Hello,

We supply teaching and routine laboratories, and we want to add a digital magnetic stirrer, without heating, to our range. We expect to sell about 8,000 a year.

Our customers use beakers from 50 mm across up to flasks 131 mm across. The heaviest vessel weighs 35 N when full. They use their own coated stirring bars, up to 50 mm long, in liquids about as thin as water. The speed must be adjustable from 150 to at least 1,200 rpm. A typical unit runs 2,000 hours a year, often overnight with nobody present.

Bench space is short. Please stay within 175 mm wide, 230 mm deep (cord unplugged) and 90 mm high, and under 2 kg, because the units are carried between rooms. One gloved hand should be able to set the speed and start and stop the stirring, and the speed must be readable from a metre away.

It has to work with two things that we already sell. One is the usual mains cord with an IEC 60320 C13 connector, on 100 to 240 V. The other is our 12 mm support rod for probes. Its foot is an M10 x 1.5 thread, 12 mm long, under a 12 mm shoulder. People knock these rods, so 6 N sideways at a point 400 mm up the rod must not damage the stirrer's socket. Many users never fit a rod.

Vessels overflow, and users wipe the unit with detergent or 70% ethanol. We need IP42, and compliance with IEC 61010-1 as an earthed instrument. Rooms range from 5 to 40 °C.

Please let us know what you propose.

Kind regards

# The design

The brief pulls two ways. The magnets must sit as close to the liquid as possible, yet nothing wet may reach the mains. I start with the torque.

**Getting the field through the plate**

A stirring bar is a crude impeller. With an assumed power number of 0.5, a 50 mm bar in water at 1,200 rpm takes 0.5 × 1000 × 20³ × 0.05⁵ = 1.25 W, or 10 mN m. I choose a bought 12 V motor of 5 W input that gives 19 mN m at 1,500 rpm (0.019 × 157 = 3 W). At 2,000 hours a year, much of it unattended, I want no brushes to wear, so it is brushless with Hall sensors.

Fixed coils under the plate would remove the motor altogether. But an 18 × 6 mm neodymium magnet is worth about 1.2 T / μ0 × 6 mm = 5,700 ampere-turns. A coil with a 200 mm² window, half filled with copper at 5 A/mm², gives 500. I keep rotating magnets.

Two of them stand 38 mm apart on a steel yoke, one north up and one south up. They cover radii from 10 to 28 mm, so the ends of a 50 mm bar lie over them. The yoke closes the flux below. At 1,500 rpm each 11.5 g magnet pulls outward with 0.0115 × 157² × 0.019 = 5.4 N. It is bonded, and two pegs on its outer side hold it if the bond fails.

The air gap decides the coupling, so I don't leave it to the assembler. The hub's blind bore lands on the end of the motor shaft, which puts the magnets' tops at 75.5 mm above the bench. The plate's underside is at 77, a gap of 1.5 mm.

The plate is glass-filled nylon, 3 mm thick. Aluminium would be stiffer, but the turning field would drive eddy currents in it and brake the rotor. Taken as a disc held on its 100 mm screw circle, with E about 5 GPa, it sags 0.55 × 35 × 50² / (5000 × 3³) = 0.36 mm under 35 N at its centre. Three bosses support it less evenly than a ring, so I allow 0.5 mm, which leaves 1 mm.

**Where the controls go**

The smallest body is about 150 mm square, with the controls on its front face under the plate. Between the motor and the front wall that leaves 72.5 − 21 = 51.5 mm. The power board needs 44 mm, and the control board with its display needs 12 mm more. Under the motor there are only 7 mm, and beside it the board, 134 mm long, would run into the posts for the base screws. So I lengthen the body to 201 mm and put the controls in front of the plate, on a panel sloped at 30° that can be read from above and sheds water.

One knob does both jobs: turning it sets the speed and pushing it starts or stops the run. It is 24.5 mm across and grooved for gloves. The display's digits are 9.2 mm high; a metre needs about 5 mm by the usual 1:200 rule.

**Keeping spills out of the mains**

No shaft pierces the plate. Its skirt overhangs a raised seat, and a sponge ring between them is squeezed from 4 to 2.6 mm, or 35%. Liquid falls from the skirt to the deck. Behind the plate the deck is level and drains over its edges; toward the front it falls to a trough, which drains at both flanks. A ridge keeps the liquid off the panel. It stands about 13 mm above the trough's floor, but only about 5 mm above the foremost point of the skirt's lower edge.

What drains over the rear edge would run down over the mains inlet, so an eave stands out from the wall above it. Its top falls 10° from the middle to both ends, and 10° back toward the wall, so the liquid leaves it 7 mm beyond each side of the inlet's flange. It reaches 9 mm past the inlet's face. That keeps off drops slanting at IP42's 15° for 9 / tan 15° = 34 mm below its edge, and the inlet's mouth ends 28 mm below. The fuse drawer ends 39 mm below, so the eave must grow by 2 mm.

On the panel, one unbroken tinted film is bonded over the display window, under a printed overlay. The encoder's bush has to come through, so a dam 2.5 mm high surrounds it inside the knob's skirt.

I want no vents. Even if all of the rated 15 W stayed inside, a surface of about 0.1 m² at 8 W/m²K would run 19 K above the room, or 59 °C in a 40 °C room. Flame-retardant ABS softens above about 80 °C, but the inside runs hotter than the surface, so its temperature must be measured.

**A tall rod on a light stirrer**

The rod screws into a brass insert in a blind boss behind the plate. Its shoulder tightens on brass that stands 0.3 mm above the deck, so it doesn't load the plastic face. A 6 N knock at 400 mm presses the insert against its seat with roughly 6 × 2450 / (12 × 17.7²) = 3.9 MPa. A rubber cap closes the socket when there is no rod.

Tipping is harder. To stand a 6 N push with no vessel, the stirrer would need 6 × 468 / 62 = 45 N of weight, or 4.6 kg, and the limit is 2 kg. I put what mass I can at the bottom. The base is 3 mm galvanised steel and weighs 0.68 kg, where the same plate in ABS would weigh 0.09 kg. Steel also gives the earth stud a solid home. A knocked rod can still pull the stirrer over. The brief asks only that the socket survive, but instructions alone don't remove this risk. A clamp would tie down a unit that is carried between rooms, so the buyer has to be asked whether a removable one will do.

**Tooling and closing up**

At 8,000 a year the housing, plate and knob justify injection moulds. The housing draws vertically, with 2.5 mm walls and 1° of draft outside. Two slides form the switch and inlet openings. The inlet's slide also forms the eave's underside and the wall below it, which the vertical draw couldn't free. Five holes stand square to the sloped panel, where no core can draw them: four screw pilots and the encoder's hole. They are drilled in one jig. The sprue stands on the seat, where the plate hides it.

Base, bracket and yoke are stamped, the hub and rod insert turned, the cap moulded in rubber, and the films and sponge cut on steel-rule dies. The two circuit boards are etched, populated and soldered. I buy the motor, magnets, grommets, encoder, display, rocker switch, fused C14 inlet, M4 inserts, feet, screws and other small hardware.

The housing lies open while it is filled. The threaded inserts go in first, then the gasket and the plate, which is screwed from inside. The drive is built apart: grommets and motor on the bracket, then the hub with its yoke and magnets. It hangs from four bosses, and the grommets keep its hum from the case. The control board, power board, switch and inlet follow with their wiring. The earth lead is long enough to lay the base beside the housing while its nut is tightened. Base, feet, films, knob and cap close the job.

**Against the brief**

- Size: met. It is 156 mm wide over the tipped rocker, 213 mm deep over the eave and 80 mm high, within 175, 230 and 90 mm.
- Mass: met by the parts' weights, about 1.5 kg against 2 kg; I rate it at 1.8 kg.
- 150 to 1,200 rpm: the motor is rated for 1,500. Steadiness at the slow end is to be tested.
- 50 mm bars: to be tested. I estimate that the magnets hold about 20 mN m through 3 mm of glass, barely above what the motor gives. A thick vessel floor will let the bar slip sooner.
- Vessels: met for size, since the flat top is 131 mm across and a flask's foot is rounded. Clearance under 35 N, above all off centre, is to be tested, and the plate's overnight creep worked out.
- 2,000 hours a year: bearing life is to be tested, and so is a blocked rotor with nobody present.
- One gloved hand: met on paper. Turning takes 12 / 12.25 = 1 N at the knob's rim. The push takes about 5 N.
- Readable at a metre: missed for a seated user, though the digits are large enough. From straight ahead, less than about 40° above the horizontal, the knob hides their feet. The display must move sideways, clear of it.
- Cord: met by the C14 inlet. The 100 to 240 V range and IEC 61010-1 are to be tested.
- Rod: the thread fits, with 9.5 mm engaged, and the socket's 3.9 MPa is a tenth of ABS's yield strength. The bending where its boss meets the deck must be worked out; the knock is to be tested. The stirrer itself tips at about 2 N at the rod's top when empty, and at 6.6 N under a 35 N vessel. The instructions must say so, and advise a separate stand where rods get knocked.
- IP42, wiping and 5 to 40 °C: to be tested. The encoder's bush has 0.3 mm of open play inside its dam. Whether the eave leads all the liquid from the level rear deck past the mains inlet has to be tested with an overflowing vessel. The trough empties 13 mm behind the unsealed mains switch, which needs a sealing boot.

Two smaller faults stay open. The encoder is held only by its solder, so pulls and sideways loads on the knob go through the joints; a frame screwed to the board must take them. The rod cap is low enough to stay out of the way, so it needs a fingernail, which is awkward in gloves; a pull tab must be added.

design.py (build123d, millimetres) builds the pieces and their assembly, and ends with product, the parts list, where each made piece names the folder of its shop programs. Its other words: bodies: what moves as one, the first standing still; joins: how the copies of a body hold; joints: a tree, each at 0 in the pose drawn; after: joints that move first; holds_by: the pair that keeps a setting, or hand, or load; loose: taken away before the rest moves; flexible: thin and springy; stops: copies that meet at the end of a range; loops: pins that close a linkage; followers: pushed along until they touch; springs: their two ends; order: each copy with the way it comes from, and how far; show: about six seconds of the product at work; set: formed after fitting; along: threaded on before the wire is fixed; carries: the load of its use; yearly: how many are made in a year; spec: the ratings, loads, sizes and flows of such a product; harnesses: wires and cables with their ends, holds and runs, cut to length. Part 1 of 2:

FILE: design.py
"""Digital magnetic stirrer without heating. The origin is on the bench, under the middle of the plate."""
from functools import cache
from math import asin, atan2, cos, degrees, radians, sin, sqrt, tan

from build123d import *


# Housing
WIDTH, FRONT, REAR = 150, -130, 71
RIM_Z, DECK_Z, CREASE_Z = 6, 68, 54
FRONT_R, REAR_R, EDGE_R = 25, 5, 1
WALL, DRAFT, CORE_DRAFT = 2.5, 1, 0.5
BEVEL, BEVEL_TURN, BEVEL_KNEE = 20, 4.5, -62  # the flanks' lean, and how and where they start to close in
BEVEL_FRONT, BEVEL_REAR = -124, 74.5  # the flanks' plan at the height of the crease
BEVEL_FRONT_R, BEVEL_KNEE_R, BEVEL_REAR_R = 20, 400, 13
PANEL_Y, PANEL_Z, PANEL_SLOPE = -128, 41.5, 30
RIDGE_Y, RIDGE_R = -76, 10
TROUGH_Y, TROUGH_Z, TROUGH_R = -58.5, 55, 7
KNEE_Y, KNEE_R = -15, 180
SEAT_D, SEAT_Z, OPENING_D = 129, 70.5, 72  # raised seat under the plate
BOSS_D, PILOT_D, SCREW_HOLE, RIB = 6, 2.3, 3.2, 1.2  # for 2.9 mm tapping screws
POST_D, POST_RIB_Z = 10, 34
POST_BORE, POST_KNURL, POST_INSERT_L = 5.6, 6.3, 6  # an M4 heat-set insert's knurl melts 0.7 into its seat
POSTS = [(side * x, y) for x, y in ((64, -98), (55, 22)) for side in (-1, 1)]

# Panel: x across, y up the slope, z out of its face
RECESS_W, RECESS_LOW, RECESS_HIGH, RECESS_DEPTH = 117, 7, 49.5, 0.8
RECESS_R, RECESS_TOP_R = 22, 1.3
OVERLAY_T, OVERLAY_PLAY = 0.25, 0.8
WINDOW_AT, WINDOW, WINDOW_R = (28.5, 39), (40.5, 15), 0.5
FILTER_T, OVERLAY_HOLE = 0.4, 15
DISPLAY_AT, DISPLAY, DIGIT_PITCH = (30.5, 40), (30, 14, 7.2), 7.5
KNOB_AT, KNOB_D, KNOB_TOP_D = (33.5, 19.5), 24.5, 23
KNOB_SIDE, KNOB_H, KNOB_GAP, KNOB_WALL, FLUTES = 10, 13.5, 1.5, 2, 30
SPINDLE_D, SPINDLE_FLAT, SPINDLE_TOP = 6, 4.5, 12  # 6 mm flatted encoder shaft, 22.5 mm over its board
KNOB_LEAD, KNOB_SLIT = 0.08, 1.4  # the bore narrows from this play to a grip
COLLAR_D, COLLAR_Z, CLIP_T, CLIP_H = 8.5, 3, 0.6, 5
ENCODER, BUSH_D, BUSH_L, PUSH = (12, 12, 6.5), 7, 7, 0.5
DAM_D, DAM_BORE, DAM_TOP = 9.8, 7.6, 2.5  # stands inside the knob's skirt and leads spills past the bush

# Plate
PLATE_D, PLATE_Z, PLATE_T = 135, 80, 3
PLATE_EDGE_R, SKIRT_GAP = 2, 0.4
RING_D, ARC_D, ARC_SPAN, CROSS = 127, 68, 30, 10
MARK_W, MARK_DEPTH = 0.6, 0.3
PLATE_RIB_R = 33  # the ribs start outside the magnets' sweep
GASKET_D, GASKET_BORE, GASKET_T = 124, 110, 4
GASKET_SINK, GASKET_SQUEEZE = 0.5, 1.4
PLATE_SCREWS = PolarLocations(50, 3).locations

# Socket for the M10 foot of a 12 mm support rod
ROD_AT, ROD_THREAD = (60, 61), 10
INSERT_D, INSERT_L, INSERT_PROUD, CHAMFER = 12, 18, 0.3, 0.4  # the rod's shoulder tightens on the brass face
ROD_HOLE, ROD_HOLE_L, SOCKET_DEPTH = 10.2, 2.5, 19.5
CAP_D = INSERT_D
CAP_TOP_D, CAP_H, CAP_UNDERCUT = 8.5, 2.2, 0.5
CAP_STEM_D, CAP_STEM_L, CAP_WALL = 10.5, 2.3, 1.8

# Drive
AIR_GAP, MAGNET_D, MAGNET_H, MAGNET_PITCH = 1.5, 18, 6, 38
YOKE, YOKE_R = (67, 24, 2), 6
PEG_D, PEG_H, PEG_ANGLE = 3, 1, 35
HUB_D, HUB_L, SET_SCREW = 14, 10, 4
SPIGOT_D, STAKE_D, STAKE_H = 8, 9.5, 0.6
MOTOR_D, MOTOR_L, MOTOR_Z, MOTOR_PCD, MOTOR_PILOT = 42, 36, 52, 28, 16
SHAFT_D, SHAFT_FLAT, SHAFT_L = 5, 4.5, 16
BRACKET, BRACKET_R, MOUNT_PITCH = (92, 56, 2), 8, (76, 40)
GROMMET_D, GROMMET_WAIST, GROMMET_BORE = 12, 9, 6
GROMMET_H, GROMMET_SET = 6, 5.4  # free and clamped

# Base and mains parts
BASE_T, BASE_PLAY, BASE_HOLE, LIP = 3, 0.3, 4.5, 1.3  # the base's weight steadies vessel and rod
STUD_D, STUD_AT, LOCK_T, LUG_T = 4, (20, 46), 0.5, 0.8
FEET = [(side * x, y) for x, y in ((52, -109), (58, 52)) for side in (-1, 1)]
SWITCH_Y, SWITCH_Z, SWITCH_HOLE, ROCK = -81, 24, (19.8, 13), 24  # opening of a 19 x 13 rocker in a wall of 2 to 3
INLET_X, INLET_Z, INLET_HOLE = -34, 33, (27.4, 31.4)  # fused IEC 60320 C14 inlet
EAVE, EAVE_Z, EAVE_SLOPE = (44, 12, 1.6), 57, 10  # over the inlet; its top falls to both ends and toward the wall
SWITCH_TABS, INLET_TABS = (-3.5, 3.5), {"L": (0, -10), "N": (7, 0), "PE": (0, 9)}
SWITCH_BACK, INLET_BACK, TAB_L = 12, 18, 7
TIE_Y, EARTH_TIE_X, TIE_H = -12, 10, 4

# Inside the rocker switch
SWITCH_ROOM, STEM_D, STEM_L, HEEL_PLAY = (11, 6.2, 11), 4.4, 4.8, 0.15
PLUNGER_D, PLUNGER_L, PLUNGER_LIFT, TRUNNION_D, PLUNGER_PLAY = 2.8, 4.3, 0.5, 1.6, 0.1
BLADE, BLADE_ARM, EAR_W, BLADE_GROOVE = (9, 5.8, 0.5), 2.8, 3.2, 0.2  # the arm runs from the knife edge to the trunnions
KNIFE_DEPTH, KNIFE_W, CONTACT_W = 8.5, 1.2, 0.8
ROCKER_SPRING = {"wire": 0.35, "outer": 2.6, "coils": 7, "free": 7, "fitted": 4.5}

# Inside the encoder
DETENTS, WHEEL_D, WHEEL_ROOT_D, WHEEL_H, LEDGE_Z = 20, 8, 7.4, 2, 2
BALL_D, BALL_PLAY, BALL_LIFT, BALL_ANGLES = 1.2, 0.06, 0.3, (45, 225)
DETENT_SPRING = {"wire": 0.2, "outer": 1.2, "coils": 6, "free": 3, "fitted": 2.4}
DOME_D, DOME_T, DOME_RISE, DOME_PRELOAD = 8.4, 0.08, 0.3, 0.02
DOME_Z, DOME_ROOM, PIP_D = 0.9, 0.6, 1.2

# Boards
BOARD_T, BOARD_R, LEAD_HOLE, LUG_HOLE = 1.6, 2, 1, 2.4
CONTROL_AT, CONTROL_DEPTH = (20, 29), 10.5
CONTROL_SIZE, CONTROL_PLUG = (75, 38), (-30, 0)
CONTROL_HOLES = [(-33.5, -15), (-33.5, 12), (28, -15), (33.5, 12)]  # the bosses lie behind the overlay
CONTROL_BOSS_D, CONTROL_PILOT_L, DRILL_POINT = 5.8, 7, 0.7
POWER_Y, POWER_Z, POWER_SIZE = -50, 42, (134, 44)
POWER_HOLES = [(x, y) for x in (-62.5, 23, 62.5) for y in (-17, 17)]  # the middle pair bears the push of the plugs
POWER_PLUGS = {"mains": (-54, 0), "motor": (38, -17), "panel": (38, 17)}
DISPLAY_PINS = [(row * (k - 2.5) * 2.54, -row * 5.08) for row in (1, -1) for k in range(6)]
ENCODER_PINS = [(-7.5, 2.5), (-7.5, 0), (-7.5, -2.5), (7, 2.5), (7, -2.5)]
ENCODER_LUGS = [(0, 5.6), (0, -5.6)]
PANEL_NETS = ("+5V", "GND", "PWM", "FG", "FAULT")
MOTOR_NETS = ("U", "V", "W", "+5V", "GND", "HU", "HV", "HW")

# Places that follow from the sizes
UP, DOWN = (Align.CENTER, Align.CENTER, Align.MIN), (Align.CENTER, Align.CENTER, Align.MAX)
LEAN, CORE_LEAN = tan(radians(DRAFT)), tan(radians(CORE_DRAFT))
BASE_Z = RIM_Z + BASE_T
YOKE_Z = PLATE_Z - PLATE_T - AIR_GAP - MAGNET_H - YOKE[2]
MOUNT_Z = MOTOR_Z + BRACKET[2] / 2
MOUNTS = GridLocations(*MOUNT_PITCH, 2, 2).locations
MOTOR_SCREWS = PolarLocations(MOTOR_PCD / 2, 3, 90).locations
MOTOR_SOCKET = (MOTOR_D / 2 + 4, 0, 6 - MOTOR_L)
BRACKET_HOLES = [(MOTOR_PILOT + 0.2, Pos()), *[(SCREW_HOLE, place) for place in MOTOR_SCREWS], *[(GROMMET_WAIST, place) for place in MOUNTS]]
PEG_R = (MAGNET_D + PEG_D) / 2
PEGS = [(sx * (MAGNET_PITCH / 2 + PEG_R * cos(radians(PEG_ANGLE))), sy * PEG_R * sin(radians(PEG_ANGLE))) for sx in (-1, 1) for sy in (-1, 1)]
STAKE_STOCK = round(STAKE_H * (STAKE_D / SPIGOT_D) ** 2, 2)
HUB_BORE_L = MOTOR_Z + SHAFT_L - (YOKE_Z - HUB_L)
ROD = Pos(*ROD_AT, DECK_Z + INSERT_PROUD)
PANEL = Plane((0, PANEL_Y, PANEL_Z), x_dir=(1, 0, 0)).rotated((PANEL_SLOPE, 0, 0))
KNOB = PANEL.location * Pos(*KNOB_AT)
CONTROL = PANEL.location * Pos(*CONTROL_AT, -CONTROL_DEPTH - BOARD_T)
POWER = Pos(0, POWER_Y, POWER_Z) * Rot(180, 0, 0)
CONTROL_BOSSES = [CONTROL * Pos(*at, BOARD_T) for at in CONTROL_HOLES]
SWITCH = Plane((-WIDTH / 2 + (SWITCH_Z - RIM_Z) * LEAN, SWITCH_Y, SWITCH_Z), x_dir=(0, -1, 0), z_dir=(-1, 0, LEAN)).location
TIE_MOUNT = Plane((WALL - WIDTH / 2 + (SWITCH_Z - RIM_Z) * LEAN, TIE_Y, SWITCH_Z), x_dir=(0, 1, 0), z_dir=(1, 0, -LEAN)).location
EARTH_MOUNT = Plane((EARTH_TIE_X, REAR - WALL - (INLET_Z - RIM_Z) * LEAN, INLET_Z), x_dir=(1, 0, 0), z_dir=(0, -1, -LEAN)).location
INLET = Plane((INLET_X, REAR - (INLET_Z - RIM_Z) * LEAN, INLET_Z), x_dir=(-1, 0, 0), z_dir=(0, 1, LEAN)).location
EAVE_ROOT = Plane((INLET_X, REAR - WALL / 2 - (EAVE_Z - RIM_Z) * LEAN, EAVE_Z), x_dir=(-1, 0, 0), z_dir=(0, 1, tan(radians(EAVE_SLOPE))))
ROCKER, KNIFE = SWITCH * Rot(0, ROCK / 2, 0), SWITCH * Pos(0, 0, -KNIFE_DEPTH)
BLADE_TILT = degrees(asin(KNIFE_DEPTH * sin(radians(ROCK / 2)) / BLADE_ARM)) - ROCK / 2
TRUNNION_DEPTH = BLADE_ARM * sin(radians(BLADE_TILT)) / sin(radians(ROCK / 2))
PLUNGER_Z = PLUNGER_L - TRUNNION_DEPTH
ENCODER_SEAT = KNOB * Pos(0, 0, -CONTROL_DEPTH)
PIP_Z = DOME_Z + DOME_RISE + DOME_T - DOME_PRELOAD
CLICK = 360 / DETENTS
FLANK = atan2(WHEEL_D * cos(radians(CLICK / 2)) - WHEEL_ROOT_D, WHEEL_D * sin(radians(CLICK / 2)))
BALL_AT = (WHEEL_ROOT_D + BALL_D / cos(FLANK)) / 2
BALL_SEAT = sqrt((BALL_D / 2) ** 2 - (DETENT_SPRING["outer"] / 2 - DETENT_SPRING["wire"]) ** 2)
BALLS = [Rot(0, 0, angle) * Pos(BALL_AT, 0, LEDGE_Z + (WHEEL_H + PUSH) / 2) * Rot(0, 90, 0) for angle in BALL_ANGLES]


def plan(inset):
    """The housing's outline at its rim."""
    with BuildSketch() as outline:
        with Locations((0, (FRONT + REAR) / 2)):
            Rectangle(WIDTH - 2 * inset, REAR - FRONT - 2 * inset)
        fillet(outline.vertices().group_by(Axis.Y)[0], FRONT_R - inset)
        fillet(outline.vertices().group_by(Axis.Y)[-1], REAR_R - inset)
    return outline.sketch


def bevel_plan(inset):
    """The bevelled flanks, carried down to the rim. They close in toward the front, so the crease falls there."""
    spread = (CREASE_Z - RIM_Z) * tan(radians(BEVEL)) - inset / cos(radians(BEVEL))
    side, front = WIDTH / 2 - (CREASE_Z - RIM_Z) * LEAN + spread, BEVEL_FRONT - spread
    half = [(side - (BEVEL_KNEE - front) * tan(radians(BEVEL_TURN)), front), (side, BEVEL_KNEE), (side, BEVEL_REAR + spread)]
    with BuildSketch() as outline:
        Polygon(*half, *[(-x, y) for x, y in reversed(half)], align=None)
        fillet(outline.vertices().group_by(Axis.Y)[1], BEVEL_KNEE_R + spread)
        fillet(outline.vertices().group_by(Axis.Y)[0], BEVEL_FRONT_R + spread)
        fillet(outline.vertices().group_by(Axis.Y)[-1], BEVEL_REAR_R + spread)
    return outline.sketch


def profile(inset):
    """The side view: panel, ridge, drain trough and deck."""
    panel = [(y, PANEL_Z + (y - PANEL_Y) * tan(radians(PANEL_SLOPE))) for y in (FRONT - 10, RIDGE_Y)]
    with BuildSketch() as side:
        Polygon((FRONT - 10, 0), (REAR + 10, 0), (REAR + 10, DECK_Z), (KNEE_Y, DECK_Z), (TROUGH_Y, TROUGH_Z), *reversed(panel), align=None)
        for y, radius in ((RIDGE_Y, RIDGE_R), (TROUGH_Y, TROUGH_R), (KNEE_Y, KNEE_R)):
            fillet(side.vertices().filter_by_position(Axis.X, y - 0.1, y + 0.1), radius)
        if inset:
            offset(amount=-inset, kind=Kind.INTERSECTION)
    return side.sketch


@cache
def form(inset):
    """The housing as a solid, inset from its outer faces, with the round seat of the plate."""
    with BuildPart() as body:
        with BuildSketch(Plane.XY.offset(RIM_Z)):
            add(plan(inset))
        extrude(amount=SEAT_Z, taper=DRAFT)
        with BuildSketch(Plane.XY.offset(RIM_Z)):
            add(bevel_plan(inset))
        extrude(amount=SEAT_Z, taper=BEVEL, mode=Mode.INTERSECT)
        with BuildSketch(Plane.YZ):
            add(profile(inset))
        extrude(amount=WIDTH, both=True, mode=Mode.INTERSECT)
        top = [edge for face in body.faces() if face.normal_at().Z > 0.6 for edge in face.edges()]
        fillet([edge for edge in top if top.count(edge) == 1], EDGE_R)
        with Locations((0, 0, SEAT_Z - inset)):
            Cone(SEAT_D / 2 - inset + 20 * LEAN, SEAT_D / 2 - inset, 20, align=DOWN)
    return body.part


def recess(inset):
    with BuildSketch() as outline:
        with Locations((0, (RECESS_LOW + RECESS_HIGH) / 2)):
            Rectangle(RECESS_W - 2 * inset, RECESS_HIGH - RECESS_LOW - 2 * inset)
        fillet(outline.vertices().group_by(Axis.Y)[0], RECESS_R - inset)
        fillet(outline.vertices().group_by(Axis.Y)[-1], RECESS_TOP_R - inset)
    return outline.sketch


def pin(d, length):
    """A boss or core pin that stands on its end of diameter d and has draft; a negative length narrows it."""
    return Solid.make_cone(d / 2, d / 2 + length * CORE_LEAN, abs(length))


def rib(length, thickness, height):
    """A drafted rib that stands on its free edge, along x from the origin."""
    with BuildPart() as web:
        with BuildSketch(Plane.YZ):
            Trapezoid(thickness, height, 90 + CORE_DRAFT, align=(Align.CENTER, Align.MIN))
        extrude(amount=length)
    return web.part


def panel_boss():
    """A boss square to the panel, whose uphill side stands upright to leave the mould."""
    with BuildPart() as boss:
        for z, length, d in ((0, 0.2, CONTROL_BOSS_D), (CONTROL_DEPTH, CONTROL_DEPTH * tan(radians(PANEL_SLOPE + 2)), CONTROL_BOSS_D + 0.2)):
            with BuildSketch(Plane.XY.offset(z)):
                with Locations((0, length / 2)):
                    SlotCenterToCenter(length, d, rotation=90)
        loft()
    return boss.part


def make_housing(drilled=True):
    mount_z = MOUNT_Z - GROMMET_SET / 2
    power_bosses = [POWER * Pos(*at) * Rot(180, 0, 0) for at in POWER_HOLES]
    socket = Pos(*ROD_AT, DECK_Z - SOCKET_DEPTH - WALL)
    flare, dam_h = tan(radians(PANEL_SLOPE + 2)), DAM_TOP + RECESS_DEPTH
    eave_end, eave_fall = EAVE[0] / 2, EAVE[0] / 2 * tan(radians(EAVE_SLOPE))
    with BuildPart() as inside:
        for x, y in POSTS:
            add(Pos(x, y, BASE_Z) * pin(POST_D, SEAT_Z))
            add(Pos(x, y, POST_RIB_Z) * Rot(0, 0, 180 * (x < 0)) * rib(WIDTH / 2 - abs(x), RIB, SEAT_Z - POST_RIB_Z))
        with Locations(*power_bosses):
            add(pin(BOSS_D, SEAT_Z - POWER_Z))
        with Locations(*CONTROL_BOSSES):
            add(panel_boss())
        with Locations(*MOUNTS):
            add(Pos(0, 0, mount_z) * pin(GROMMET_BORE, GROMMET_SET))
            add(Pos(0, 0, mount_z + GROMMET_SET) * pin(GROMMET_WAIST, SEAT_Z - MOUNT_Z))
        add(socket * pin(INSERT_D + 2 * WALL, SOCKET_DEPTH + WALL))  # the rod's boss joins the rear wall, and a rib ties it to the flank
        add(socket * rib(WIDTH / 2 - ROD_AT[0], RIB, SOCKET_DEPTH + WALL))
        add(form(WALL / 2), mode=Mode.INTERSECT)
    with BuildPart() as housing:
        add(form(0))
        add(form(WALL), mode=Mode.SUBTRACT)
        add(inside.part)
        with BuildSketch(Plane.XY.offset(RIM_Z)):  # rebate for the base
            add(plan(LIP))
        extrude(amount=BASE_T, taper=DRAFT, mode=Mode.SUBTRACT)
        with BuildSketch(Plane.XY.offset(SEAT_Z)):  # shelf for the gasket
            Circle(SEAT_D / 2 + 0.5)
            Circle(GASKET_BORE / 2 - 0.2, mode=Mode.SUBTRACT)
        extrude(amount=-GASKET_SINK, mode=Mode.SUBTRACT)
        with BuildSketch(Plane.XY.offset(SEAT_Z)):
            Circle(OPENING_D / 2)
            with Locations(*PLATE_SCREWS):
                Circle(SCREW_HOLE / 2)
        extrude(amount=-WALL, mode=Mode.SUBTRACT)
        with BuildSketch(PANEL):  # the walls of recess, dam and window slope, to leave the mould upward
            add(recess(0))
        extrude(amount=-RECESS_DEPTH, taper=PANEL_SLOPE + 2, mode=Mode.SUBTRACT)
        with BuildSketch(PANEL.offset(-RECESS_DEPTH)):
            with Locations(WINDOW_AT):
                RectangleRounded(*WINDOW, WINDOW_R)
        extrude(amount=WALL, dir=(0, 0, -1), mode=Mode.SUBTRACT)
        with Locations(KNOB * Pos(0, 0, DAM_TOP)):
            Cone(DAM_D / 2 + dam_h * flare, DAM_D / 2, dam_h, align=DOWN)
            with Locations((0, 0, -WALL)):
                Cone(DAM_BORE / 2 + dam_h * flare, DAM_BORE / 2, dam_h, align=DOWN, mode=Mode.SUBTRACT)
        for place, hole in ((SWITCH, SWITCH_HOLE), (INLET, INLET_HOLE)):
            with Locations(place):
                Box(*hole, 3 * WALL, mode=Mode.SUBTRACT)
        with BuildSketch(EAVE_ROOT):  # the eave leads spills from the rear deck past both sides of the inlet
            Polygon((-eave_end, -eave_fall - EAVE[2]), (0, -EAVE[2]), (eave_end, -eave_fall - EAVE[2]),
                    (eave_end - 0.1, -eave_fall), (0, 0), (0.1 - eave_end, -eave_fall), align=None)
        extrude(amount=EAVE[1] + WALL / 2)
        with Locations(ROD * Rot(180, 0, 0)):  # a blind seat, so that no spill gets in; its step stops the insert
            add(pin(INSERT_D - 0.08, -INSERT_L), mode=Mode.SUBTRACT)
            add(pin(ROD_HOLE + 0.5, -SOCKET_DEPTH - INSERT_PROUD), mode=Mode.SUBTRACT)
        for x, y in POSTS:  # seats for M4 inserts, cored on to the wall
            add(Pos(x, y, BASE_Z) * pin(POST_BORE, BASE_Z - SEAT_Z) & form(WALL), mode=Mode.SUBTRACT)
        for place in (*power_bosses, *[mount * Pos(0, 0, mount_z) for mount in MOUNTS]):
            add(place * pin(PILOT_D, -10 * PILOT_D) & form(WALL), mode=Mode.SUBTRACT)
        if drilled:  # the holes square to the panel, which no core can draw
            with Locations(*CONTROL_BOSSES):
                Cylinder(PILOT_D / 2, CONTROL_PILOT_L, align=UP, mode=Mode.SUBTRACT)
                with Locations((0, 0, CONTROL_PILOT_L)):
                    Cone(PILOT_D / 2, 0, DRILL_POINT, align=UP, mode=Mode.SUBTRACT)
            with Locations(KNOB * Pos(0, 0, DAM_TOP)):
                Cylinder(DAM_BORE / 2, dam_h, align=DOWN, mode=Mode.SUBTRACT)
    return housing.part


def make_plate():
    radius, under, low = PLATE_D / 2, PLATE_Z - PLATE_T, TROUGH_Z - 1
    seal_r, seal_z = (GASKET_D + GASKET_BORE) / 4, SEAT_Z - GASKET_SINK + GASKET_T - GASKET_SQUEEZE
    rib_z = seal_z + GASKET_SQUEEZE + 0.5
    with BuildPart() as plate:
        with BuildSketch(Plane.XZ) as section:
            flare = (PLATE_Z - low) * CORE_LEAN
            Polygon((0, under), (seal_r - 1.1, under), (seal_r - 1, seal_z), (seal_r + 1, seal_z), (seal_r + 1.1, under), (radius - WALL, under),
                    (radius - WALL + flare, low), (radius + flare, low), (radius, PLATE_Z), (0, PLATE_Z), align=None)
            fillet(section.vertices().group_by(Axis.Y)[-1].sort_by(Axis.X)[-1], PLATE_EDGE_R)
            fillet(section.vertices().filter_by_position(Axis.Y, under - 0.1, under + 0.1).sort_by(Axis.X)[1:], 0.8)
        revolve(axis=Axis.Z)
        with BuildSketch(Plane.YZ):  # the skirt follows the deck
            add(profile(-SKIRT_GAP))
        extrude(amount=WIDTH, both=True, mode=Mode.SUBTRACT)
        with PolarLocations(PLATE_RIB_R, 6):
            add(Pos(0, 0, rib_z) * rib(seal_r - PLATE_RIB_R, RIB, under - rib_z))
        with Locations(*[place * Pos(0, 0, SEAT_Z) for place in PLATE_SCREWS]):
            add(pin(BOSS_D, under - SEAT_Z))
            add(pin(PILOT_D, SEAT_Z - under - 1.2), mode=Mode.SUBTRACT)
        with BuildSketch(Plane.XY.offset(PLATE_Z)):  # centring marks
            Circle(RING_D / 2 + MARK_W / 2)
            Circle(RING_D / 2 - MARK_W / 2, mode=Mode.SUBTRACT)
            for quarter in range(4):
                with BuildLine(mode=Mode.PRIVATE):
                    arc = CenterArc((0, 0), ARC_D / 2, 90 * quarter + 45 - ARC_SPAN / 2, ARC_SPAN)
                SlotArc(arc, MARK_W)
            Rectangle(CROSS, MARK_W)
            Rectangle(MARK_W, CROSS)
        extrude(amount=-MARK_DEPTH, mode=Mode.SUBTRACT)
    return plate.part


def make_gasket():
    with BuildPart() as gasket:
        Cylinder(GASKET_D / 2, GASKET_T, align=UP)
        Hole(GASKET_BORE / 2)
    return gasket.part


def film_outline():
    with BuildSketch() as outline:
        add(recess(OVERLAY_PLAY))
        with Locations(KNOB_AT):
            Circle(OVERLAY_HOLE / 2, mode=Mode.SUBTRACT)
    return outline.sketch


def make_overlay():  # laminated on the filter, which lies behind its window
    with BuildPart() as overlay:
        with BuildSketch():
            add(film_outline())
            with Locations(WINDOW_AT):
                RectangleRounded(*WINDOW, WINDOW_R, mode=Mode.SUBTRACT)
        extrude(amount=OVERLAY_T)
    return overlay.part


def make_filter():  # one tinted film over the whole recess seals the display's opening
    with BuildPart() as film:
        extrude(film_outline(), amount=FILTER_T)
    return film.part


def flatted(d, across):
    """The section of a shaft with one flat, toward +x."""
    with BuildSketch() as section:
        Circle(d / 2)
        with Locations((across, 0)):
            Rectangle(d, d, mode=Mode.SUBTRACT)
    return section.sketch


def make_knob():
    radius, top, seat_z = KNOB_D / 2, KNOB_TOP_D / 2, SPINDLE_TOP - KNOB_GAP
    with BuildPart() as knob:
        with BuildSketch(Plane.XZ) as section:
            with BuildLine():
                Polyline((top, KNOB_SIDE), (radius, 0), (radius - KNOB_WALL, 0), (top - KNOB_WALL, KNOB_SIDE - 1.2), (SPINDLE_D / 2, seat_z), (0, seat_z), (0, KNOB_H))
                TangentArc((0, KNOB_H), (top, KNOB_SIDE), tangent=(1, 0))
            make_face()
            fillet(section.vertices().sort_by_distance((top, KNOB_SIDE))[:2], 1.2)
        revolve(axis=Axis.Z)
        with PolarLocations(radius, FLUTES):
            Cone(0.55, 0.65, KNOB_SIDE, align=UP, mode=Mode.SUBTRACT)
        add(Pos(0, 0, COLLAR_Z) * pin(COLLAR_D, seat_z + 0.2 - COLLAR_Z))
        with BuildSketch(Plane.XY.offset(COLLAR_Z)):
            add(flatted(SPINDLE_D + KNOB_LEAD, SPINDLE_FLAT + KNOB_LEAD))
        extrude(amount=seat_z - COLLAR_Z, taper=CORE_DRAFT, mode=Mode.SUBTRACT)
        with BuildSketch(Plane.XY.offset(COLLAR_Z)):  # a slit lets the spring ring close the collar on the shaft
            Rectangle(KNOB_SLIT, 2 * SPINDLE_D)
        extrude(amount=seat_z - COLLAR_Z - 1, taper=CORE_DRAFT, mode=Mode.SUBTRACT)
    return knob.part


def make_rod_cap():  # a fingernail goes under its rim
    rim, stem = CAP_D / 2, CAP_STEM_D / 2
    with BuildPart() as cap:
        with BuildSketch(Plane.XZ) as section:
            Polygon((0, 0), (stem - CAP_WALL, 0), (stem - CAP_WALL, -CAP_STEM_L), (stem, -CAP_STEM_L), (stem, 0), (rim - CAP_UNDERCUT, 0),
                    (rim, CAP_UNDERCUT), (rim, CAP_UNDERCUT + 0.2), (CAP_TOP_D / 2, CAP_H), (0, CAP_H), align=None)
            fillet(section.vertices().group_by(Axis.Y)[-1].sort_by(Axis.X)[-1], 0.6)
            chamfer(section.vertices().group_by(Axis.Y)[0].sort_by(Axis.X)[-1], CHAMFER)
        revolve(axis=Axis.Z)
    return cap.part


def make_rod_insert():  # tapered like its seat; the knurl's crests stand 0.4 over this size and melt in; tapped M10
    with BuildPart() as insert:
        add(Rot(180, 0, 0) * pin(INSERT_D, -INSERT_L))
        chamfer(insert.edges().sort_by(Axis.Z)[0], CHAMFER)
        CounterBoreHole(ROD_THREAD / 2, ROD_HOLE / 2, ROD_HOLE_L)
    return insert.part


def make_base():
    with BuildPart() as base:
        with BuildSketch():
            add(plan(LIP + BASE_PLAY))
            with Locations(*POSTS):
                Circle(BASE_HOLE / 2, mode=Mode.SUBTRACT)
            with Locations(STUD_AT):
                Circle(STUD_D / 2, mode=Mode.SUBTRACT)
        extrude(amount=BASE_T)
    return base.part


def make_motor_bracket():
    with BuildPart() as bracket:
        with BuildSketch():
            RectangleRounded(*BRACKET[:2], BRACKET_R)
            for d, place in BRACKET_HOLES:
                with Locations(place):
                    Circle(d / 2, mode=Mode.SUBTRACT)
        extrude(amount=BRACKET[2])
    return bracket.part


def make_yoke():
    with BuildPart() as yoke:
        with BuildSketch():
            RectangleRounded(*YOKE[:2], YOKE_R)
            Circle(SPIGOT_D / 2, mode=Mode.SUBTRACT)
        extrude(amount=YOKE[2])
        with Locations(*PEGS):  # half-sheared pegs keep the magnets from flying out
            Cylinder(PEG_D / 2, YOKE[2] + PEG_H, align=UP)
            Cylinder(PEG_D / 2, PEG_H, align=UP, mode=Mode.SUBTRACT)
    return yoke.part


def make_hub(staked=True):  # the knurled spigot is staked over the yoke
    with BuildPart() as hub:
        Cylinder(HUB_D / 2, HUB_L, align=DOWN)
        chamfer(hub.edges().filter_by(GeomType.CIRCLE), CHAMFER)
        Cylinder(SPIGOT_D / 2, YOKE[2] + (0 if staked else STAKE_STOCK), align=UP)
        if staked:
            with Locations((0, 0, YOKE[2])):
                Cylinder(STAKE_D / 2, STAKE_H, align=UP)
        with Locations((0, 0, -HUB_L)):  # the bore's floor rests on the shaft's end and sets the air gap
            Cylinder(SHAFT_D / 2, HUB_BORE_L, align=UP, mode=Mode.SUBTRACT)
            Cone(SHAFT_D / 2 + CHAMFER, SHAFT_D / 2, CHAMFER, align=UP, mode=Mode.SUBTRACT)
        with Locations(Pos(0, 0, -HUB_L / 2) * Rot(0, 90, 0)):
            Cylinder(SET_SCREW / 2, HUB_D, align=UP, mode=Mode.SUBTRACT)
    return hub.part


def on_control(at, pins=((0, 0),)):
    """Places on the panel, as they lie on the control board."""
    return [(at[0] - CONTROL_AT[0] + x, at[1] - CONTROL_AT[1] + y) for x, y in pins]


def board(size, *holes):
    with BuildPart() as pcb:
        with BuildSketch():
            RectangleRounded(*size, BOARD_R)
            for d, places in holes:
                with Locations(*places):
                    Circle(d / 2, mode=Mode.SUBTRACT)
        extrude(amount=BOARD_T)
    return pcb.part


def make_control_board():
    leads = on_control(DISPLAY_AT, DISPLAY_PINS) + on_control(KNOB_AT, ENCODER_PINS)
    return board(CONTROL_SIZE, (SCREW_HOLE, CONTROL_HOLES), (LEAD_HOLE, leads), (LUG_HOLE, on_control(KNOB_AT, ENCODER_LUGS)))


def make_power_board():
    return board(POWER_SIZE, (SCREW_HOLE, POWER_HOLES))


# Bought parts
def make_motor():
    with BuildPart() as motor:
        Cylinder(MOTOR_D / 2, MOTOR_L, align=DOWN)
        chamfer(motor.edges().filter_by(GeomType.CIRCLE), 1)
        Cylinder(MOTOR_PILOT / 2, BRACKET[2], align=UP)
        with Locations(MOTOR_SOCKET):
            Box(8, 20, 6, align=(Align.MAX, Align.CENTER, Align.CENTER))
        Cylinder(SHAFT_D / 2 + 0.02, 2 * MOTOR_L - 6, mode=Mode.SUBTRACT)
        with Locations((0, 0, -MOTOR_L / 2)):
            Cylinder(8.2, MOTOR_L / 2 + 0.1, mode=Mode.SUBTRACT)
        with Locations(*MOTOR_SCREWS):
            Cylinder(1.5, 5.5, align=DOWN, mode=Mode.SUBTRACT)
    return motor.part


def make_motor_shaft():
    with BuildPart() as shaft:
        with Locations((0, 0, -MOTOR_L / 2)):
            Cylinder(8, MOTOR_L / 2)
        with Locations((0, 0, 4)):
            Cylinder(SHAFT_D / 2 - 0.01, MOTOR_L, align=DOWN)
        with BuildSketch(Plane.XY.offset(4)):
            add(flatted(SHAFT_D - 0.02, SHAFT_FLAT - 0.01))
        extrude(amount=SHAFT_L - 4)
        chamfer(shaft.edges().group_by(Axis.Z)[-1].filter_by(GeomType.CIRCLE), 0.5)
    return shaft.part


def make_encoder():  # its contacts are drawn in one with the body
    with BuildPart() as encoder:
        Box(*ENCODER, align=UP)
        Cylinder(BUSH_D / 2, ENCODER[2] + BUSH_L, align=UP)
        for x, y in ENCODER_PINS:
            with Locations((x, y, 1.5)):
                Cylinder(LEAD_HOLE / 2 - 0.05, 5, align=DOWN)
            with Locations((x * 0.9, y, 1.5)):
                Box(2.6, 1, 0.6)
        with Locations(*ENCODER_LUGS):
            Box(LUG_HOLE - 0.3, 0.4, 3.5, align=DOWN)
        with Locations((0, 0, LEDGE_Z)):
            Cylinder(WHEEL_D / 2 + 0.2, WHEEL_H + PUSH, align=UP, mode=Mode.SUBTRACT)
        with Locations((0, 0, DOME_Z)):  # the dome's rim lies on one contact; it snaps through onto the other, the floor of the well
            Cylinder(DOME_D / 2 + 0.05, DOME_ROOM, align=UP, mode=Mode.SUBTRACT)
            Cylinder(DOME_D / 2 - 0.2, PUSH + DOME_PRELOAD - DOME_RISE, align=DOWN, mode=Mode.SUBTRACT)
            Cylinder(SPINDLE_D / 2 + 0.03, ENCODER[2] + BUSH_L, align=UP, mode=Mode.SUBTRACT)
        with Locations(*[place * Pos(0, 0, -BALL_D) for place in BALLS]):
            Cylinder((BALL_D + BALL_PLAY) / 2, BALL_D + BALL_SEAT + DETENT_SPRING["fitted"], align=UP, mode=Mode.SUBTRACT)
    return encoder.part


def make_encoder_shaft():
    wheel_z, round_to = LEDGE_Z + PUSH, ENCODER[2] + BUSH_L + 1
    with BuildPart() as shaft:
        with BuildSketch(Plane.XY.offset(wheel_z)):  # the detent wheel, with a notch for each click
            Polygon(*[Vector(d / 2, 0).rotate(Axis.Z, BALL_ANGLES[0] + k * CLICK / 2) for k, d in enumerate((WHEEL_ROOT_D, WHEEL_D) * DETENTS)], align=None)
        extrude(amount=WHEEL_H)
        with Locations((0, 0, wheel_z)):
            Cylinder(SPINDLE_D / 2, round_to - wheel_z, align=UP)
            Cylinder(PIP_D / 2, wheel_z - PIP_Z, align=DOWN)  # bears on the dome
        with BuildSketch(Plane.XY.offset(round_to)):
            add(flatted(SPINDLE_D, SPINDLE_FLAT))
        extrude(amount=CONTROL_DEPTH + SPINDLE_TOP - round_to)
    return shaft.part


def make_snap_dome():  # drawn free; the shaft's pip preloads it
    with BuildPart() as dome:
        with BuildSketch(Plane.XZ):
            with BuildLine():
                for z in (0, DOME_T):
                    TangentArc((0, DOME_RISE + z), (DOME_D / 2, z), tangent=(1, 0))
                for r, z in ((0, DOME_RISE), (DOME_D / 2, 0)):
                    Line((r, z), (r, z + DOME_T))
            make_face()
        revolve(axis=Axis.Z)
    return dome.part


@cache
def make_segments():  # the display's lit part: seven bars a digit, cast in one
    with BuildPart() as segments:
        with Locations((0, 0, DISPLAY[2] - 1)):
            Box(DISPLAY[0] - 1, DISPLAY[1] - 2, 1, align=DOWN)
        with BuildSketch(Plane.XY.offset(DISPLAY[2])):
            with GridLocations(DIGIT_PITCH, 0, 4, 1):
                with Locations(*[(0.6 * k, 4.2 * k) for k in (-1, 0, 1)]):
                    SlotOverall(3.2, 0.8)
                with Locations(*[(x + 0.3 * k, 2.1 * k) for x in (-2.1, 2.1) for k in (-1, 1)]):
                    SlotOverall(3.4, 0.8, rotation=82)
        extrude(amount=-1)
    return segments.part


def make_display():
    with BuildPart() as display:
        Box(*DISPLAY, align=UP)
        with Locations(*DISPLAY_PINS):
            Cylinder(LEAD_HOLE / 2 - 0.05, 3.5, align=DOWN)
        add(make_segments(), mode=Mode.SUBTRACT)
    return display.part


def snap_in(hole, back, flange):
    """The body of a panel part: a flange outside the wall, and a barb at each end inside it."""
    w, h = hole[0] - 0.2, hole[1] - 0.2
    with BuildPart() as body:
        Box(w, h, back, align=DOWN)
        Box(w + 3, h + 3, flange, align=UP)
        with BuildSketch(Plane.XZ):
            Polygon((-w / 2, -7), (w / 2, -7), (w / 2 + 0.6, -WALL - 0.05), (-w / 2 - 0.6, -WALL - 0.05), align=None)
        extrude(amount=3, both=True)
    return body.part


def make_switch():
    floor, tilt = -SWITCH_ROOM[2], radians(BLADE_TILT)
    with BuildPart() as switch:
        add(snap_in(SWITCH_HOLE, SWITCH_BACK, 2))
        with Locations(*[(x, 0, -SWITCH_BACK) for x in SWITCH_TABS]):
            Box(0.8, 4.8, TAB_L, align=DOWN)
        with Locations((0, 0, 2)):
            Box(16.6, 10.2, 4.5, align=DOWN, mode=Mode.SUBTRACT)
        Cylinder(1.05, 12, rotation=(90, 0, 0), mode=Mode.SUBTRACT)
        Box(*SWITCH_ROOM, align=DOWN, mode=Mode.SUBTRACT)
        with BuildSketch(Plane.XZ):  # the live tab's knife edge and rest, and the other tab's contact, drawn in one with the body
            Polygon((-KNIFE_W / 2, floor), (KNIFE_W / 2, floor), (0, -KNIFE_DEPTH), align=None)
            for left, right in [(x - CONTACT_W / 2, x + CONTACT_W / 2) for x in SWITCH_TABS]:
                Polygon((left, floor), (right, floor), *[(x, -KNIFE_DEPTH - BLADE_GROOVE / cos(tilt) - abs(x) * tan(tilt)) for x in (right, left)], align=None)
        extrude(amount=SWITCH_ROOM[1] / 2, both=True)
    return switch.part


def make_rocker():  # drawn level; it tips to each side until the blade lands, and its heel takes a harder push
    heel = (7 * sin(radians(ROCK / 2)) - 2.5 + HEEL_PLAY) / cos(radians(ROCK / 2))
    with BuildPart() as rocker:
        with BuildSketch(Plane.XZ):
            Polygon((-7, heel), (7, heel), (7, 4.8), (0, 3.6), (-7, 4.8), align=None)
        extrude(amount=4.9, both=True)
        Cylinder(1, 11.8, rotation=(90, 0, 0))
        Cylinder(STEM_D / 2, STEM_L, align=DOWN)
        with Locations((0, 0, PLUNGER_Z + ROCKER_SPRING["fitted"])):
            Cylinder((PLUNGER_D + PLUNGER_PLAY) / 2, 2 * STEM_L, align=DOWN, mode=Mode.SUBTRACT)
    return rocker.part


def make_plunger():
    with BuildPart() as plunger:
        Cylinder(PLUNGER_D / 2, PLUNGER_L + PLUNGER_D / 2, align=DOWN)
        with Locations((0, 0, -PLUNGER_L)):
            Cylinder(TRUNNION_D / 2, BLADE[1], rotation=(90, 0, 0))
    return plunger.part


def make_contact_blade():  # its groove sits on the knife edge, and the plunger throws it over centre by its ears
    with BuildPart() as blade:
        with BuildSketch(Plane.XZ):
            with Locations((0, BLADE[2] / 2 - BLADE_GROOVE)):
                Rectangle(BLADE[0], BLADE[2])
            Polygon((-2 * BLADE_GROOVE, -BLADE_GROOVE), (2 * BLADE_GROOVE, -BLADE_GROOVE), (0, 0), align=None, mode=Mode.SUBTRACT)
        extrude(amount=BLADE[1] / 2)
        with BuildSketch(Plane.XZ.offset(BLADE[1] / 2)):
            Rectangle(EAR_W, BLADE_ARM, align=(Align.CENTER, Align.MIN))
            with Locations((0, BLADE_ARM)):
                Circle(EAR_W / 2)
                Circle((TRUNNION_D + PLUNGER_PLAY) / 2, mode=Mode.SUBTRACT)
        extrude(amount=-BLADE[2])
        mirror(about=Plane.XZ)
    return blade.part


def make_inlet():
    with BuildPart() as inlet:
        add(snap_in(INLET_HOLE, INLET_BACK, 2.5))
        with BuildSketch(Plane.XY.offset(2.5)) as mouth:
            with Locations((0, 5)):
                Rectangle(24.4, 16.4)
            chamfer(mouth.vertices().group_by(Axis.Y)[-1], 5)
        extrude(amount=-17, mode=Mode.SUBTRACT)
        for x, y, length in ((-7, 3, 12), (7, 3, 12), (0, 7, 15)):
            with Locations((x, y, -14.5)):
                Box(2, 4, length, align=UP)
        with BuildSketch(Plane.XY.offset(2.5)):  # the fuse drawer's seam
            with Locations((0, -10)):
                Rectangle(24.4, 9)
                Rectangle(23.6, 8.2, mode=Mode.SUBTRACT)
        extrude(amount=-1, mode=Mode.SUBTRACT)
        with Locations(*[(x, y, -INLET_BACK) for x, y in INLET_TABS.values()]):
            Box(4.8, 0.8, TAB_L, align=DOWN)
    return inlet.part


def ring(outside, bore, height):
    with BuildPart() as part:
        Cylinder(outside / 2, height, align=UP)
        Hole(bore / 2)
    return part.part


def make_spring(sizes):
    return ring(sizes["outer"], sizes["outer"] - 2 * sizes["wire"], sizes["fitted"])


def make_knob_ring():  # drawn as fitted; its free bore is 8
    with BuildPart() as clip:
        add(ring(COLLAR_D + 2 * CLIP_T, COLLAR_D, CLIP_H))
        with Locations((0, COLLAR_D / 2)):
            Box(1, 4 * CLIP_T, CLIP_H, align=UP, mode=Mode.SUBTRACT)
    return clip.part


def make_base_insert():  # drawn at the root of its knurl, which lies in the post's wall
    with BuildPart() as insert:
        add(Rot(180, 0, 0) * pin(POST_BORE + 0.08, -POST_INSERT_L))
        Hole(2)
    return insert.part


def make_grommet():
    with BuildPart() as grommet:
        Cylinder(GROMMET_D / 2, GROMMET_H)
        Cylinder(GROMMET_D / 2, BRACKET[2], mode=Mode.SUBTRACT)
        Cylinder(GROMMET_WAIST / 2, BRACKET[2])
        Hole(GROMMET_BORE / 2)
    return grommet.part


def make_tie_mount():
    with BuildPart() as mount:
        Box(19, 19, 1, align=UP)
        Box(8, 5, TIE_H, align=UP)
        with Locations((0, 0, 1)):
            Box(5, 5, TIE_H - 2, align=UP, mode=Mode.SUBTRACT)
    return mount.part


def make_screw(d, length, head_d, head_h, point):
    with BuildPart() as screw:
        Cylinder(head_d / 2, head_h, align=UP)
        fillet(screw.edges().sort_by(Axis.Z)[-1], head_h / 2)
        Cylinder(d / 2, length, align=DOWN)
        chamfer(screw.edges().sort_by(Axis.Z)[0], point)
        with BuildSketch(Plane.XY.offset(head_h)):
            Rectangle(d, d / 4)
            Rectangle(d / 4, d)
        extrude(amount=-head_h / 2, mode=Mode.SUBTRACT)
    return screw.part


def make_set_screw():
    with BuildPart() as screw:
        Cylinder(SET_SCREW / 2, 5, align=DOWN)
        chamfer(screw.edges().sort_by(Axis.Z)[0], 0.5)
        with BuildSketch():
            RegularPolygon(1, 6, major_radius=False)
        extrude(amount=-2, mode=Mode.SUBTRACT)
    return screw.part


def make_nut(d, across, height):
    with BuildPart() as nut:
        with BuildSketch():
            RegularPolygon(across / 2, 6, major_radius=False)
            Circle(d / 2, mode=Mode.SUBTRACT)
        extrude(amount=height)
    return nut.part

if __name__ == "__main__":
    over = Rot(180, 0, 0)
    washer_z = MOUNT_Z - GROMMET_SET / 2 - 0.8
    tapping, m3, m4 = make_screw(2.9, 9.5, 5.5, 2.4, 1), make_screw(3, 6, 5.6, 2.4, 0.35), make_screw(4, 10, 8, 3.1, 0.45)
    magnet, foot, grommet = Cylinder(MAGNET_D / 2, MAGNET_H, align=UP), Cone(6.7, 8, RIM_Z, align=DOWN), make_grommet()
    insert, washer, short_tapping = make_base_insert(), ring(GROMMET_D, SCREW_HOLE, 0.8), make_screw(2.9, 8, 5.5, 2.4, 1)
    assembly = Compound(children=[
        make_housing(),  # Housing-1
        make_plate(),  # Plate-1
        Pos(0, 0, SEAT_Z - GASKET_SINK) * make_gasket(),  # Gasket-1
        *[place * Pos(0, 0, SEAT_Z - WALL) * over * tapping for place in PLATE_SCREWS],  # Plate screw
        PANEL.location * Pos(0, 0, FILTER_T - RECESS_DEPTH) * make_overlay(),  # Overlay-1
        PANEL.location * Pos(0, 0, -RECESS_DEPTH) * make_filter(),  # Display filter-1
        KNOB * Pos(0, 0, KNOB_GAP) * make_knob(),  # Knob-1
        KNOB * Pos(0, 0, KNOB_GAP + COLLAR_Z) * make_knob_ring(),  # Knob ring-1
        ROD * make_rod_cap(),  # Rod cap-1
        ROD * make_rod_insert(),  # Rod insert-1
        Pos(0, 0, MOTOR_Z) * make_motor_bracket(),  # Motor bracket-1
        Pos(0, 0, MOTOR_Z) * make_motor(),  # Motor-1
        Pos(0, 0, MOTOR_Z) * make_motor_shaft(),  # Motor shaft-1
        *[place * Pos(0, 0, MOTOR_Z + BRACKET[2]) * m3 for place in MOTOR_SCREWS],  # Motor screw
        *[place * Pos(0, 0, MOUNT_Z) * grommet for place in MOUNTS],  # Grommet
        *[place * Pos(0, 0, washer_z) * washer for place in MOUNTS],  # Mount washer
        *[place * Pos(0, 0, washer_z) * over * tapping for place in MOUNTS],  # Mount screw
        Pos(0, 0, YOKE_Z) * make_hub(),  # Hub-1
        Pos(SHAFT_FLAT - SHAFT_D / 2 + 5, 0, YOKE_Z - HUB_L / 2) * Rot(0, 90, 0) * make_set_screw(),  # Set screw-1
        Pos(0, 0, YOKE_Z) * make_yoke(),  # Yoke-1
        *[Pos(side * MAGNET_PITCH / 2, 0, YOKE_Z + YOKE[2]) * magnet for side in (-1, 1)],  # Magnet
        CONTROL * make_control_board(),  # Control board-1
        PANEL.location * Pos(*DISPLAY_AT, -CONTROL_DEPTH) * make_display(),  # Display-1
        PANEL.location * Pos(*DISPLAY_AT, -CONTROL_DEPTH) * make_segments(),  # LED segments-1
        ENCODER_SEAT * make_encoder(),  # Encoder-1
        ENCODER_SEAT * make_encoder_shaft(),  # Encoder shaft-1
        ENCODER_SEAT * Pos(0, 0, DOME_Z) * make_snap_dome(),  # Snap dome-1
        *[ENCODER_SEAT * place * Sphere(BALL_D / 2) for place in BALLS],  # Detent ball
        *[ENCODER_SEAT * place * Pos(0, 0, BALL_SEAT) * make_spring(DETENT_SPRING) for place in BALLS],  # Detent spring
        *[CONTROL * Pos(*at) * over * short_tapping for at in CONTROL_HOLES],  # Control screw
        POWER * make_power_board(),  # Power board-1
        *[POWER * Pos(*at, BOARD_T) * tapping for at in POWER_HOLES],  # Power screw
        SWITCH * make_switch(),  # Mains switch-1
        ROCKER * make_rocker(),  # Rocker-1
        ROCKER * Pos(0, 0, PLUNGER_Z) * make_plunger(),  # Rocker plunger-1
        ROCKER * Pos(0, 0, PLUNGER_Z) * make_spring(ROCKER_SPRING),  # Rocker spring-1
        KNIFE * Rot(0, -BLADE_TILT, 0) * make_contact_blade(),  # Contact blade-1
        INLET * make_inlet(),  # Mains inlet-1
        *[place * make_tie_mount() for place in (TIE_MOUNT, EARTH_MOUNT)],  # Cable tie mount
        Pos(0, 0, RIM_Z) * make_base(),  # Base-1
        Pos(*STUD_AT, RIM_Z) * Cylinder(STUD_D / 2, 12, align=UP),  # Earth stud-1
        Pos(*STUD_AT, BASE_Z) * ring(8, 4.3, LOCK_T),  # Lock washer-1
        Pos(*STUD_AT, BASE_Z + LOCK_T + LUG_T) * make_nut(STUD_D, 7, 3.2),  # Earth nut-1
        *[Pos(x, y, BASE_Z) * over * insert for x, y in POSTS],  # Base insert
        *[Pos(x, y, RIM_Z) * over * m4 for x, y in POSTS],  # Base screw
        *[Pos(x, y, RIM_Z) * foot for x, y in FEET],  # Foot
    ])

BLUE = "#565a74 plastic"


def copies(name, count):
    return [f"{name}-{k + 1}" for k in range(count)]


def spot(place, *xyz):
    return list((place * Pos(*xyz)).position)


def way(place, *xyz):
    return list((place * Pos(*xyz)).position - place.position)


def put(names, direction, travel):
    return {"put": names, "from": direction, "travel": travel}


def spade(copy, place, x, y, back, row):
    """A push-on receptacle on a tab behind a panel part."""
    return {"on": copy, "by": "spade 4.8", "at": spot(place, x, y, -back - TAB_L), "out": way(place, 0, 0, -1), "row": way(place, *row)}


def straight(nets, start, end, wires):
    """Pin for pin between two plugs."""
    return [[net, f"{start}.{k}", f"{end}.{k}", *wire] for k, (net, wire) in enumerate(zip(nets, wires), 1)]


def coil(sizes, shear_modulus=81500):
    """A steel coil spring as its maker lists it."""
    rate = shear_modulus * sizes["wire"] ** 4 / (8 * (sizes["outer"] - sizes["wire"]) ** 3 * sizes["coils"])
    return "{wire} x {outer}, free length {free}, {rate:.1f} N/mm".format(rate=rate, **sizes)


INLET_ENDS = {name: spade("Mains inlet-1", INLET, *at, INLET_BACK, (1, 0, 0)) for name, at in INLET_TABS.items()}
SWITCH_ENDS = [spade("Mains switch-1", SWITCH, x, 0, SWITCH_BACK, (0, 1, 0)) for x in SWITCH_TABS]
ABOVE, BELOW, FACE, BEHIND = [0, 0, 1], [0, 0, -1], list(PANEL.z_dir), list(-PANEL.z_dir)
MOTOR = "brushless DC motor 12 V 5 W, 42 x 36, with Hall sensors"
ENCODER_UNIT = f"rotary encoder 12 mm, {DETENTS} detents of 12 N mm, with push switch of 5 N; coils {coil(DETENT_SPRING)}"
DISPLAY_UNIT = "red seven-segment LED display, 4 digits of 9.2 mm, 0.1 W"
SWITCH_UNIT = f"rocker switch 250 V 6 A, snap-in 19 x 13, 4 N; coil {coil(ROCKER_SPRING)}"
ENCODER_PARTS = ["Encoder-1", "Encoder shaft-1", "Snap dome-1", *copies("Detent ball", 2), *copies("Detent spring", 2)]
SWITCH_PARTS = ["Mains switch-1", "Rocker-1", "Rocker plunger-1", "Rocker spring-1", "Contact blade-1"]
DETENT_BALLS = list(enumerate([ENCODER_SEAT * place for place in BALLS], 1))

product = {
    "name": "Digital magnetic stirrer",
    "yearly": 8000,
    "pieces": {
        "Housing": {"folder": "housing", "material": "ABS V0", "finish": BLUE},
        "Plate": {"folder": "plate", "material": "PA6-GF30", "finish": BLUE},
        "Gasket": {"folder": "gasket", "material": "foam", "finish": "black rubber"},  # closed-cell EPDM sponge
        "Overlay": {"folder": "overlay", "material": "PET", "finish": "#565d7c plastic"},
        "Display filter": {"folder": "display_filter", "material": "PC", "finish": "clear #300a0c"},
        "Knob": {"folder": "knob", "material": "ABS", "finish": BLUE},
        "Rod cap": {"folder": "rod_cap", "material": "rubber EPDM", "finish": "black rubber"},
        "Rod insert": {"folder": "rod_insert", "material": "brass C360", "finish": "blackened brass"},
        "Base": {"folder": "base", "material": "galvanised steel DX51D", "finish": "zinc steel"},
        "Motor bracket": {"folder": "motor_bracket", "material": "galvanised steel DX51D", "finish": "zinc steel"},
        "Yoke": {"folder": "yoke", "material": "steel DC01", "finish": "zinc steel"},
        "Hub": {"folder": "hub", "material": "brass C260", "finish": "brass", "set": True},
        "Control board": {"folder": "control_board", "material": "FR4", "finish": "black"},
        "Power board": {"folder": "power_board", "material": "FR4", "finish": "green"},
        "Motor": {"bought": MOTOR, "finish": "zinc steel", "material": "steel", "grams": 210,
                  "threads": [{"male": False, "d": 3, "pitch": 0.5, "from": spot(place, 0, 0, 0), "to": spot(place, 0, 0, -5.5)} for place in MOTOR_SCREWS]},
        "Motor shaft": {"bought": MOTOR, "finish": "steel", "material": "steel", "grams": 30},
        "Magnet": {"bought": f"MAGNET {MAGNET_D}x{MAGNET_H}"},
        "Grommet": {"bought": "rubber grommet 6 x 9 x 12", "finish": "black rubber", "material": "rubber", "grams": 0.4},
        "Mount washer": {"bought": "fender washer 3.2 x 12 x 0.8", "finish": "zinc steel", "material": "steel", "grams": 0.65},
        "Display": {"bought": DISPLAY_UNIT, "finish": "black plastic", "material": "plastic", "grams": 3},
        "LED segments": {"bought": DISPLAY_UNIT, "finish": "#ff2830 plastic", "material": "plastic", "grams": 0.5},
        "Encoder": {"bought": ENCODER_UNIT, "finish": "zinc steel", "material": "zinc", "grams": 4},
        "Encoder shaft": {"bought": ENCODER_UNIT, "finish": "aluminium", "material": "aluminium", "grams": 1.6},
        "Snap dome": {"bought": ENCODER_UNIT, "finish": "stainless steel", "material": "stainless spring steel 301", "grams": 0.035, "flexible": True},
        "Detent ball": {"bought": ENCODER_UNIT, "finish": "steel", "material": "steel", "grams": 0.007},
        "Detent spring": {"bought": ENCODER_UNIT, "finish": "steel", "material": "spring steel", "grams": 0.006},
        "Knob ring": {"bought": "spring steel compression ring 8 x 5 x 0.6, split", "finish": "blackened steel", "material": "spring steel", "grams": 0.6, "flexible": True},
        "Mains switch": {"bought": SWITCH_UNIT, "finish": "black plastic", "material": "PA6", "grams": 4},
        "Rocker": {"bought": SWITCH_UNIT, "finish": "black plastic", "material": "PA6", "grams": 1},
        "Rocker plunger": {"bought": SWITCH_UNIT, "finish": "white plastic", "material": "PA6", "grams": 0.05},
        "Rocker spring": {"bought": SWITCH_UNIT, "finish": "steel", "material": "spring steel", "grams": 0.05},
        "Contact blade": {"bought": SWITCH_UNIT, "finish": "silver", "material": "brass", "grams": 0.3},
        "Mains inlet": {"bought": "mains inlet IEC 60320 C14 250 V, snap-in, with fuse 5 x 20 T1A", "finish": "black plastic", "material": "PA6", "grams": 15},
        "Cable tie mount": {"bought": "self-adhesive cable tie mount 19 x 19", "finish": "white plastic", "material": "PA6", "grams": 0.6},
        "Plate screw": {"bought": "TAPPING 2.9x9.5"},
        "Mount screw": {"bought": "TAPPING 2.9x9.5"},
        "Control screw": {"bought": "TAPPING 2.9x8"},
        "Power screw": {"bought": "TAPPING 2.9x9.5"},
        "Motor screw": {"bought": "ISO7045 M3x6"},
        "Set screw": {"bought": "ISO4026 M4x5"},
        "Base insert": {"bought": f"knurled heat-set insert M4 x {POST_INSERT_L}, {POST_KNURL} over the knurl, for a {POST_BORE} hole", "finish": "brass", "material": "brass", "grams": 0.8,
                        "threads": [{"male": False, "d": 4, "pitch": 0.7, "from": [0, 0, 0], "to": [0, 0, -POST_INSERT_L]}]},
        "Base screw": {"bought": "ISO7045 M4x10"},
        "Earth stud": {"bought": "STUD M4x12"},
        "Lock washer": {"bought": "toothed lock washer DIN 6797 M4", "finish": "zinc steel", "material": "steel", "grams": 0.15},
        "Earth nut": {"bought": "ISO4032 M4"},
        "Foot": {"bought": "FOOT 16x6"},
    },
    "bodies": {
        "case": ["Housing-1"],
        "rotor": ["Motor shaft-1", "Hub-1", "Set screw-1", "Yoke-1", *copies("Magnet", 2)],
        "knob": ["Encoder shaft-1", "Knob-1", "Knob ring-1"],
        **{f"detent {k}": [f"Detent ball-{k}"] for k, _ in DETENT_BALLS},
        "rocker": ["Rocker-1", "Rocker spring-1"],
        "plunger": ["Rocker plunger-1"],
        "blade": ["Contact blade-1"],
        "cap": ["Rod cap-1"],
    },
    "joins": [
        ["Rod insert-1", "Housing-1", "press"],  # heat-set on its knurl
        *[[name, "Housing-1", "press"] for name in copies("Base insert", 4)],  # heat-set
        ["Mains switch-1", "Housing-1", "snap"],
        ["Mains inlet-1", "Housing-1", "snap"],
        ["Display filter-1", "Housing-1", "glue"],
        ["Overlay-1", "Display filter-1", "glue"],
        *[[name, "Housing-1", "glue"] for name in copies("Cable tie mount", 2)],
        ["Hub-1", "Yoke-1", "stake"],
        ["Set screw-1", "Hub-1", "glue"],  # thread locker
        *[[name, "Motor-1", "glue"] for name in copies("Motor screw", 3)],  # thread locker
        *[[name, "Yoke-1", "glue"] for name in copies("Magnet", 2)],  # one with north up, one with south up
        ["Display-1", "Control board-1", "solder"],
        ["Encoder-1", "Control board-1", "solder"],
        ["Knob-1", "Encoder shaft-1", "press"],  # a light push fit, which the ring then clamps
        ["Knob ring-1", "Knob-1", "press"],  # sprung on
        ["Earth stud-1", "Base-1", "press"],  # self-clinching
        *[[name, "Base-1", "glue"] for name in copies("Foot", 4)],
    ],
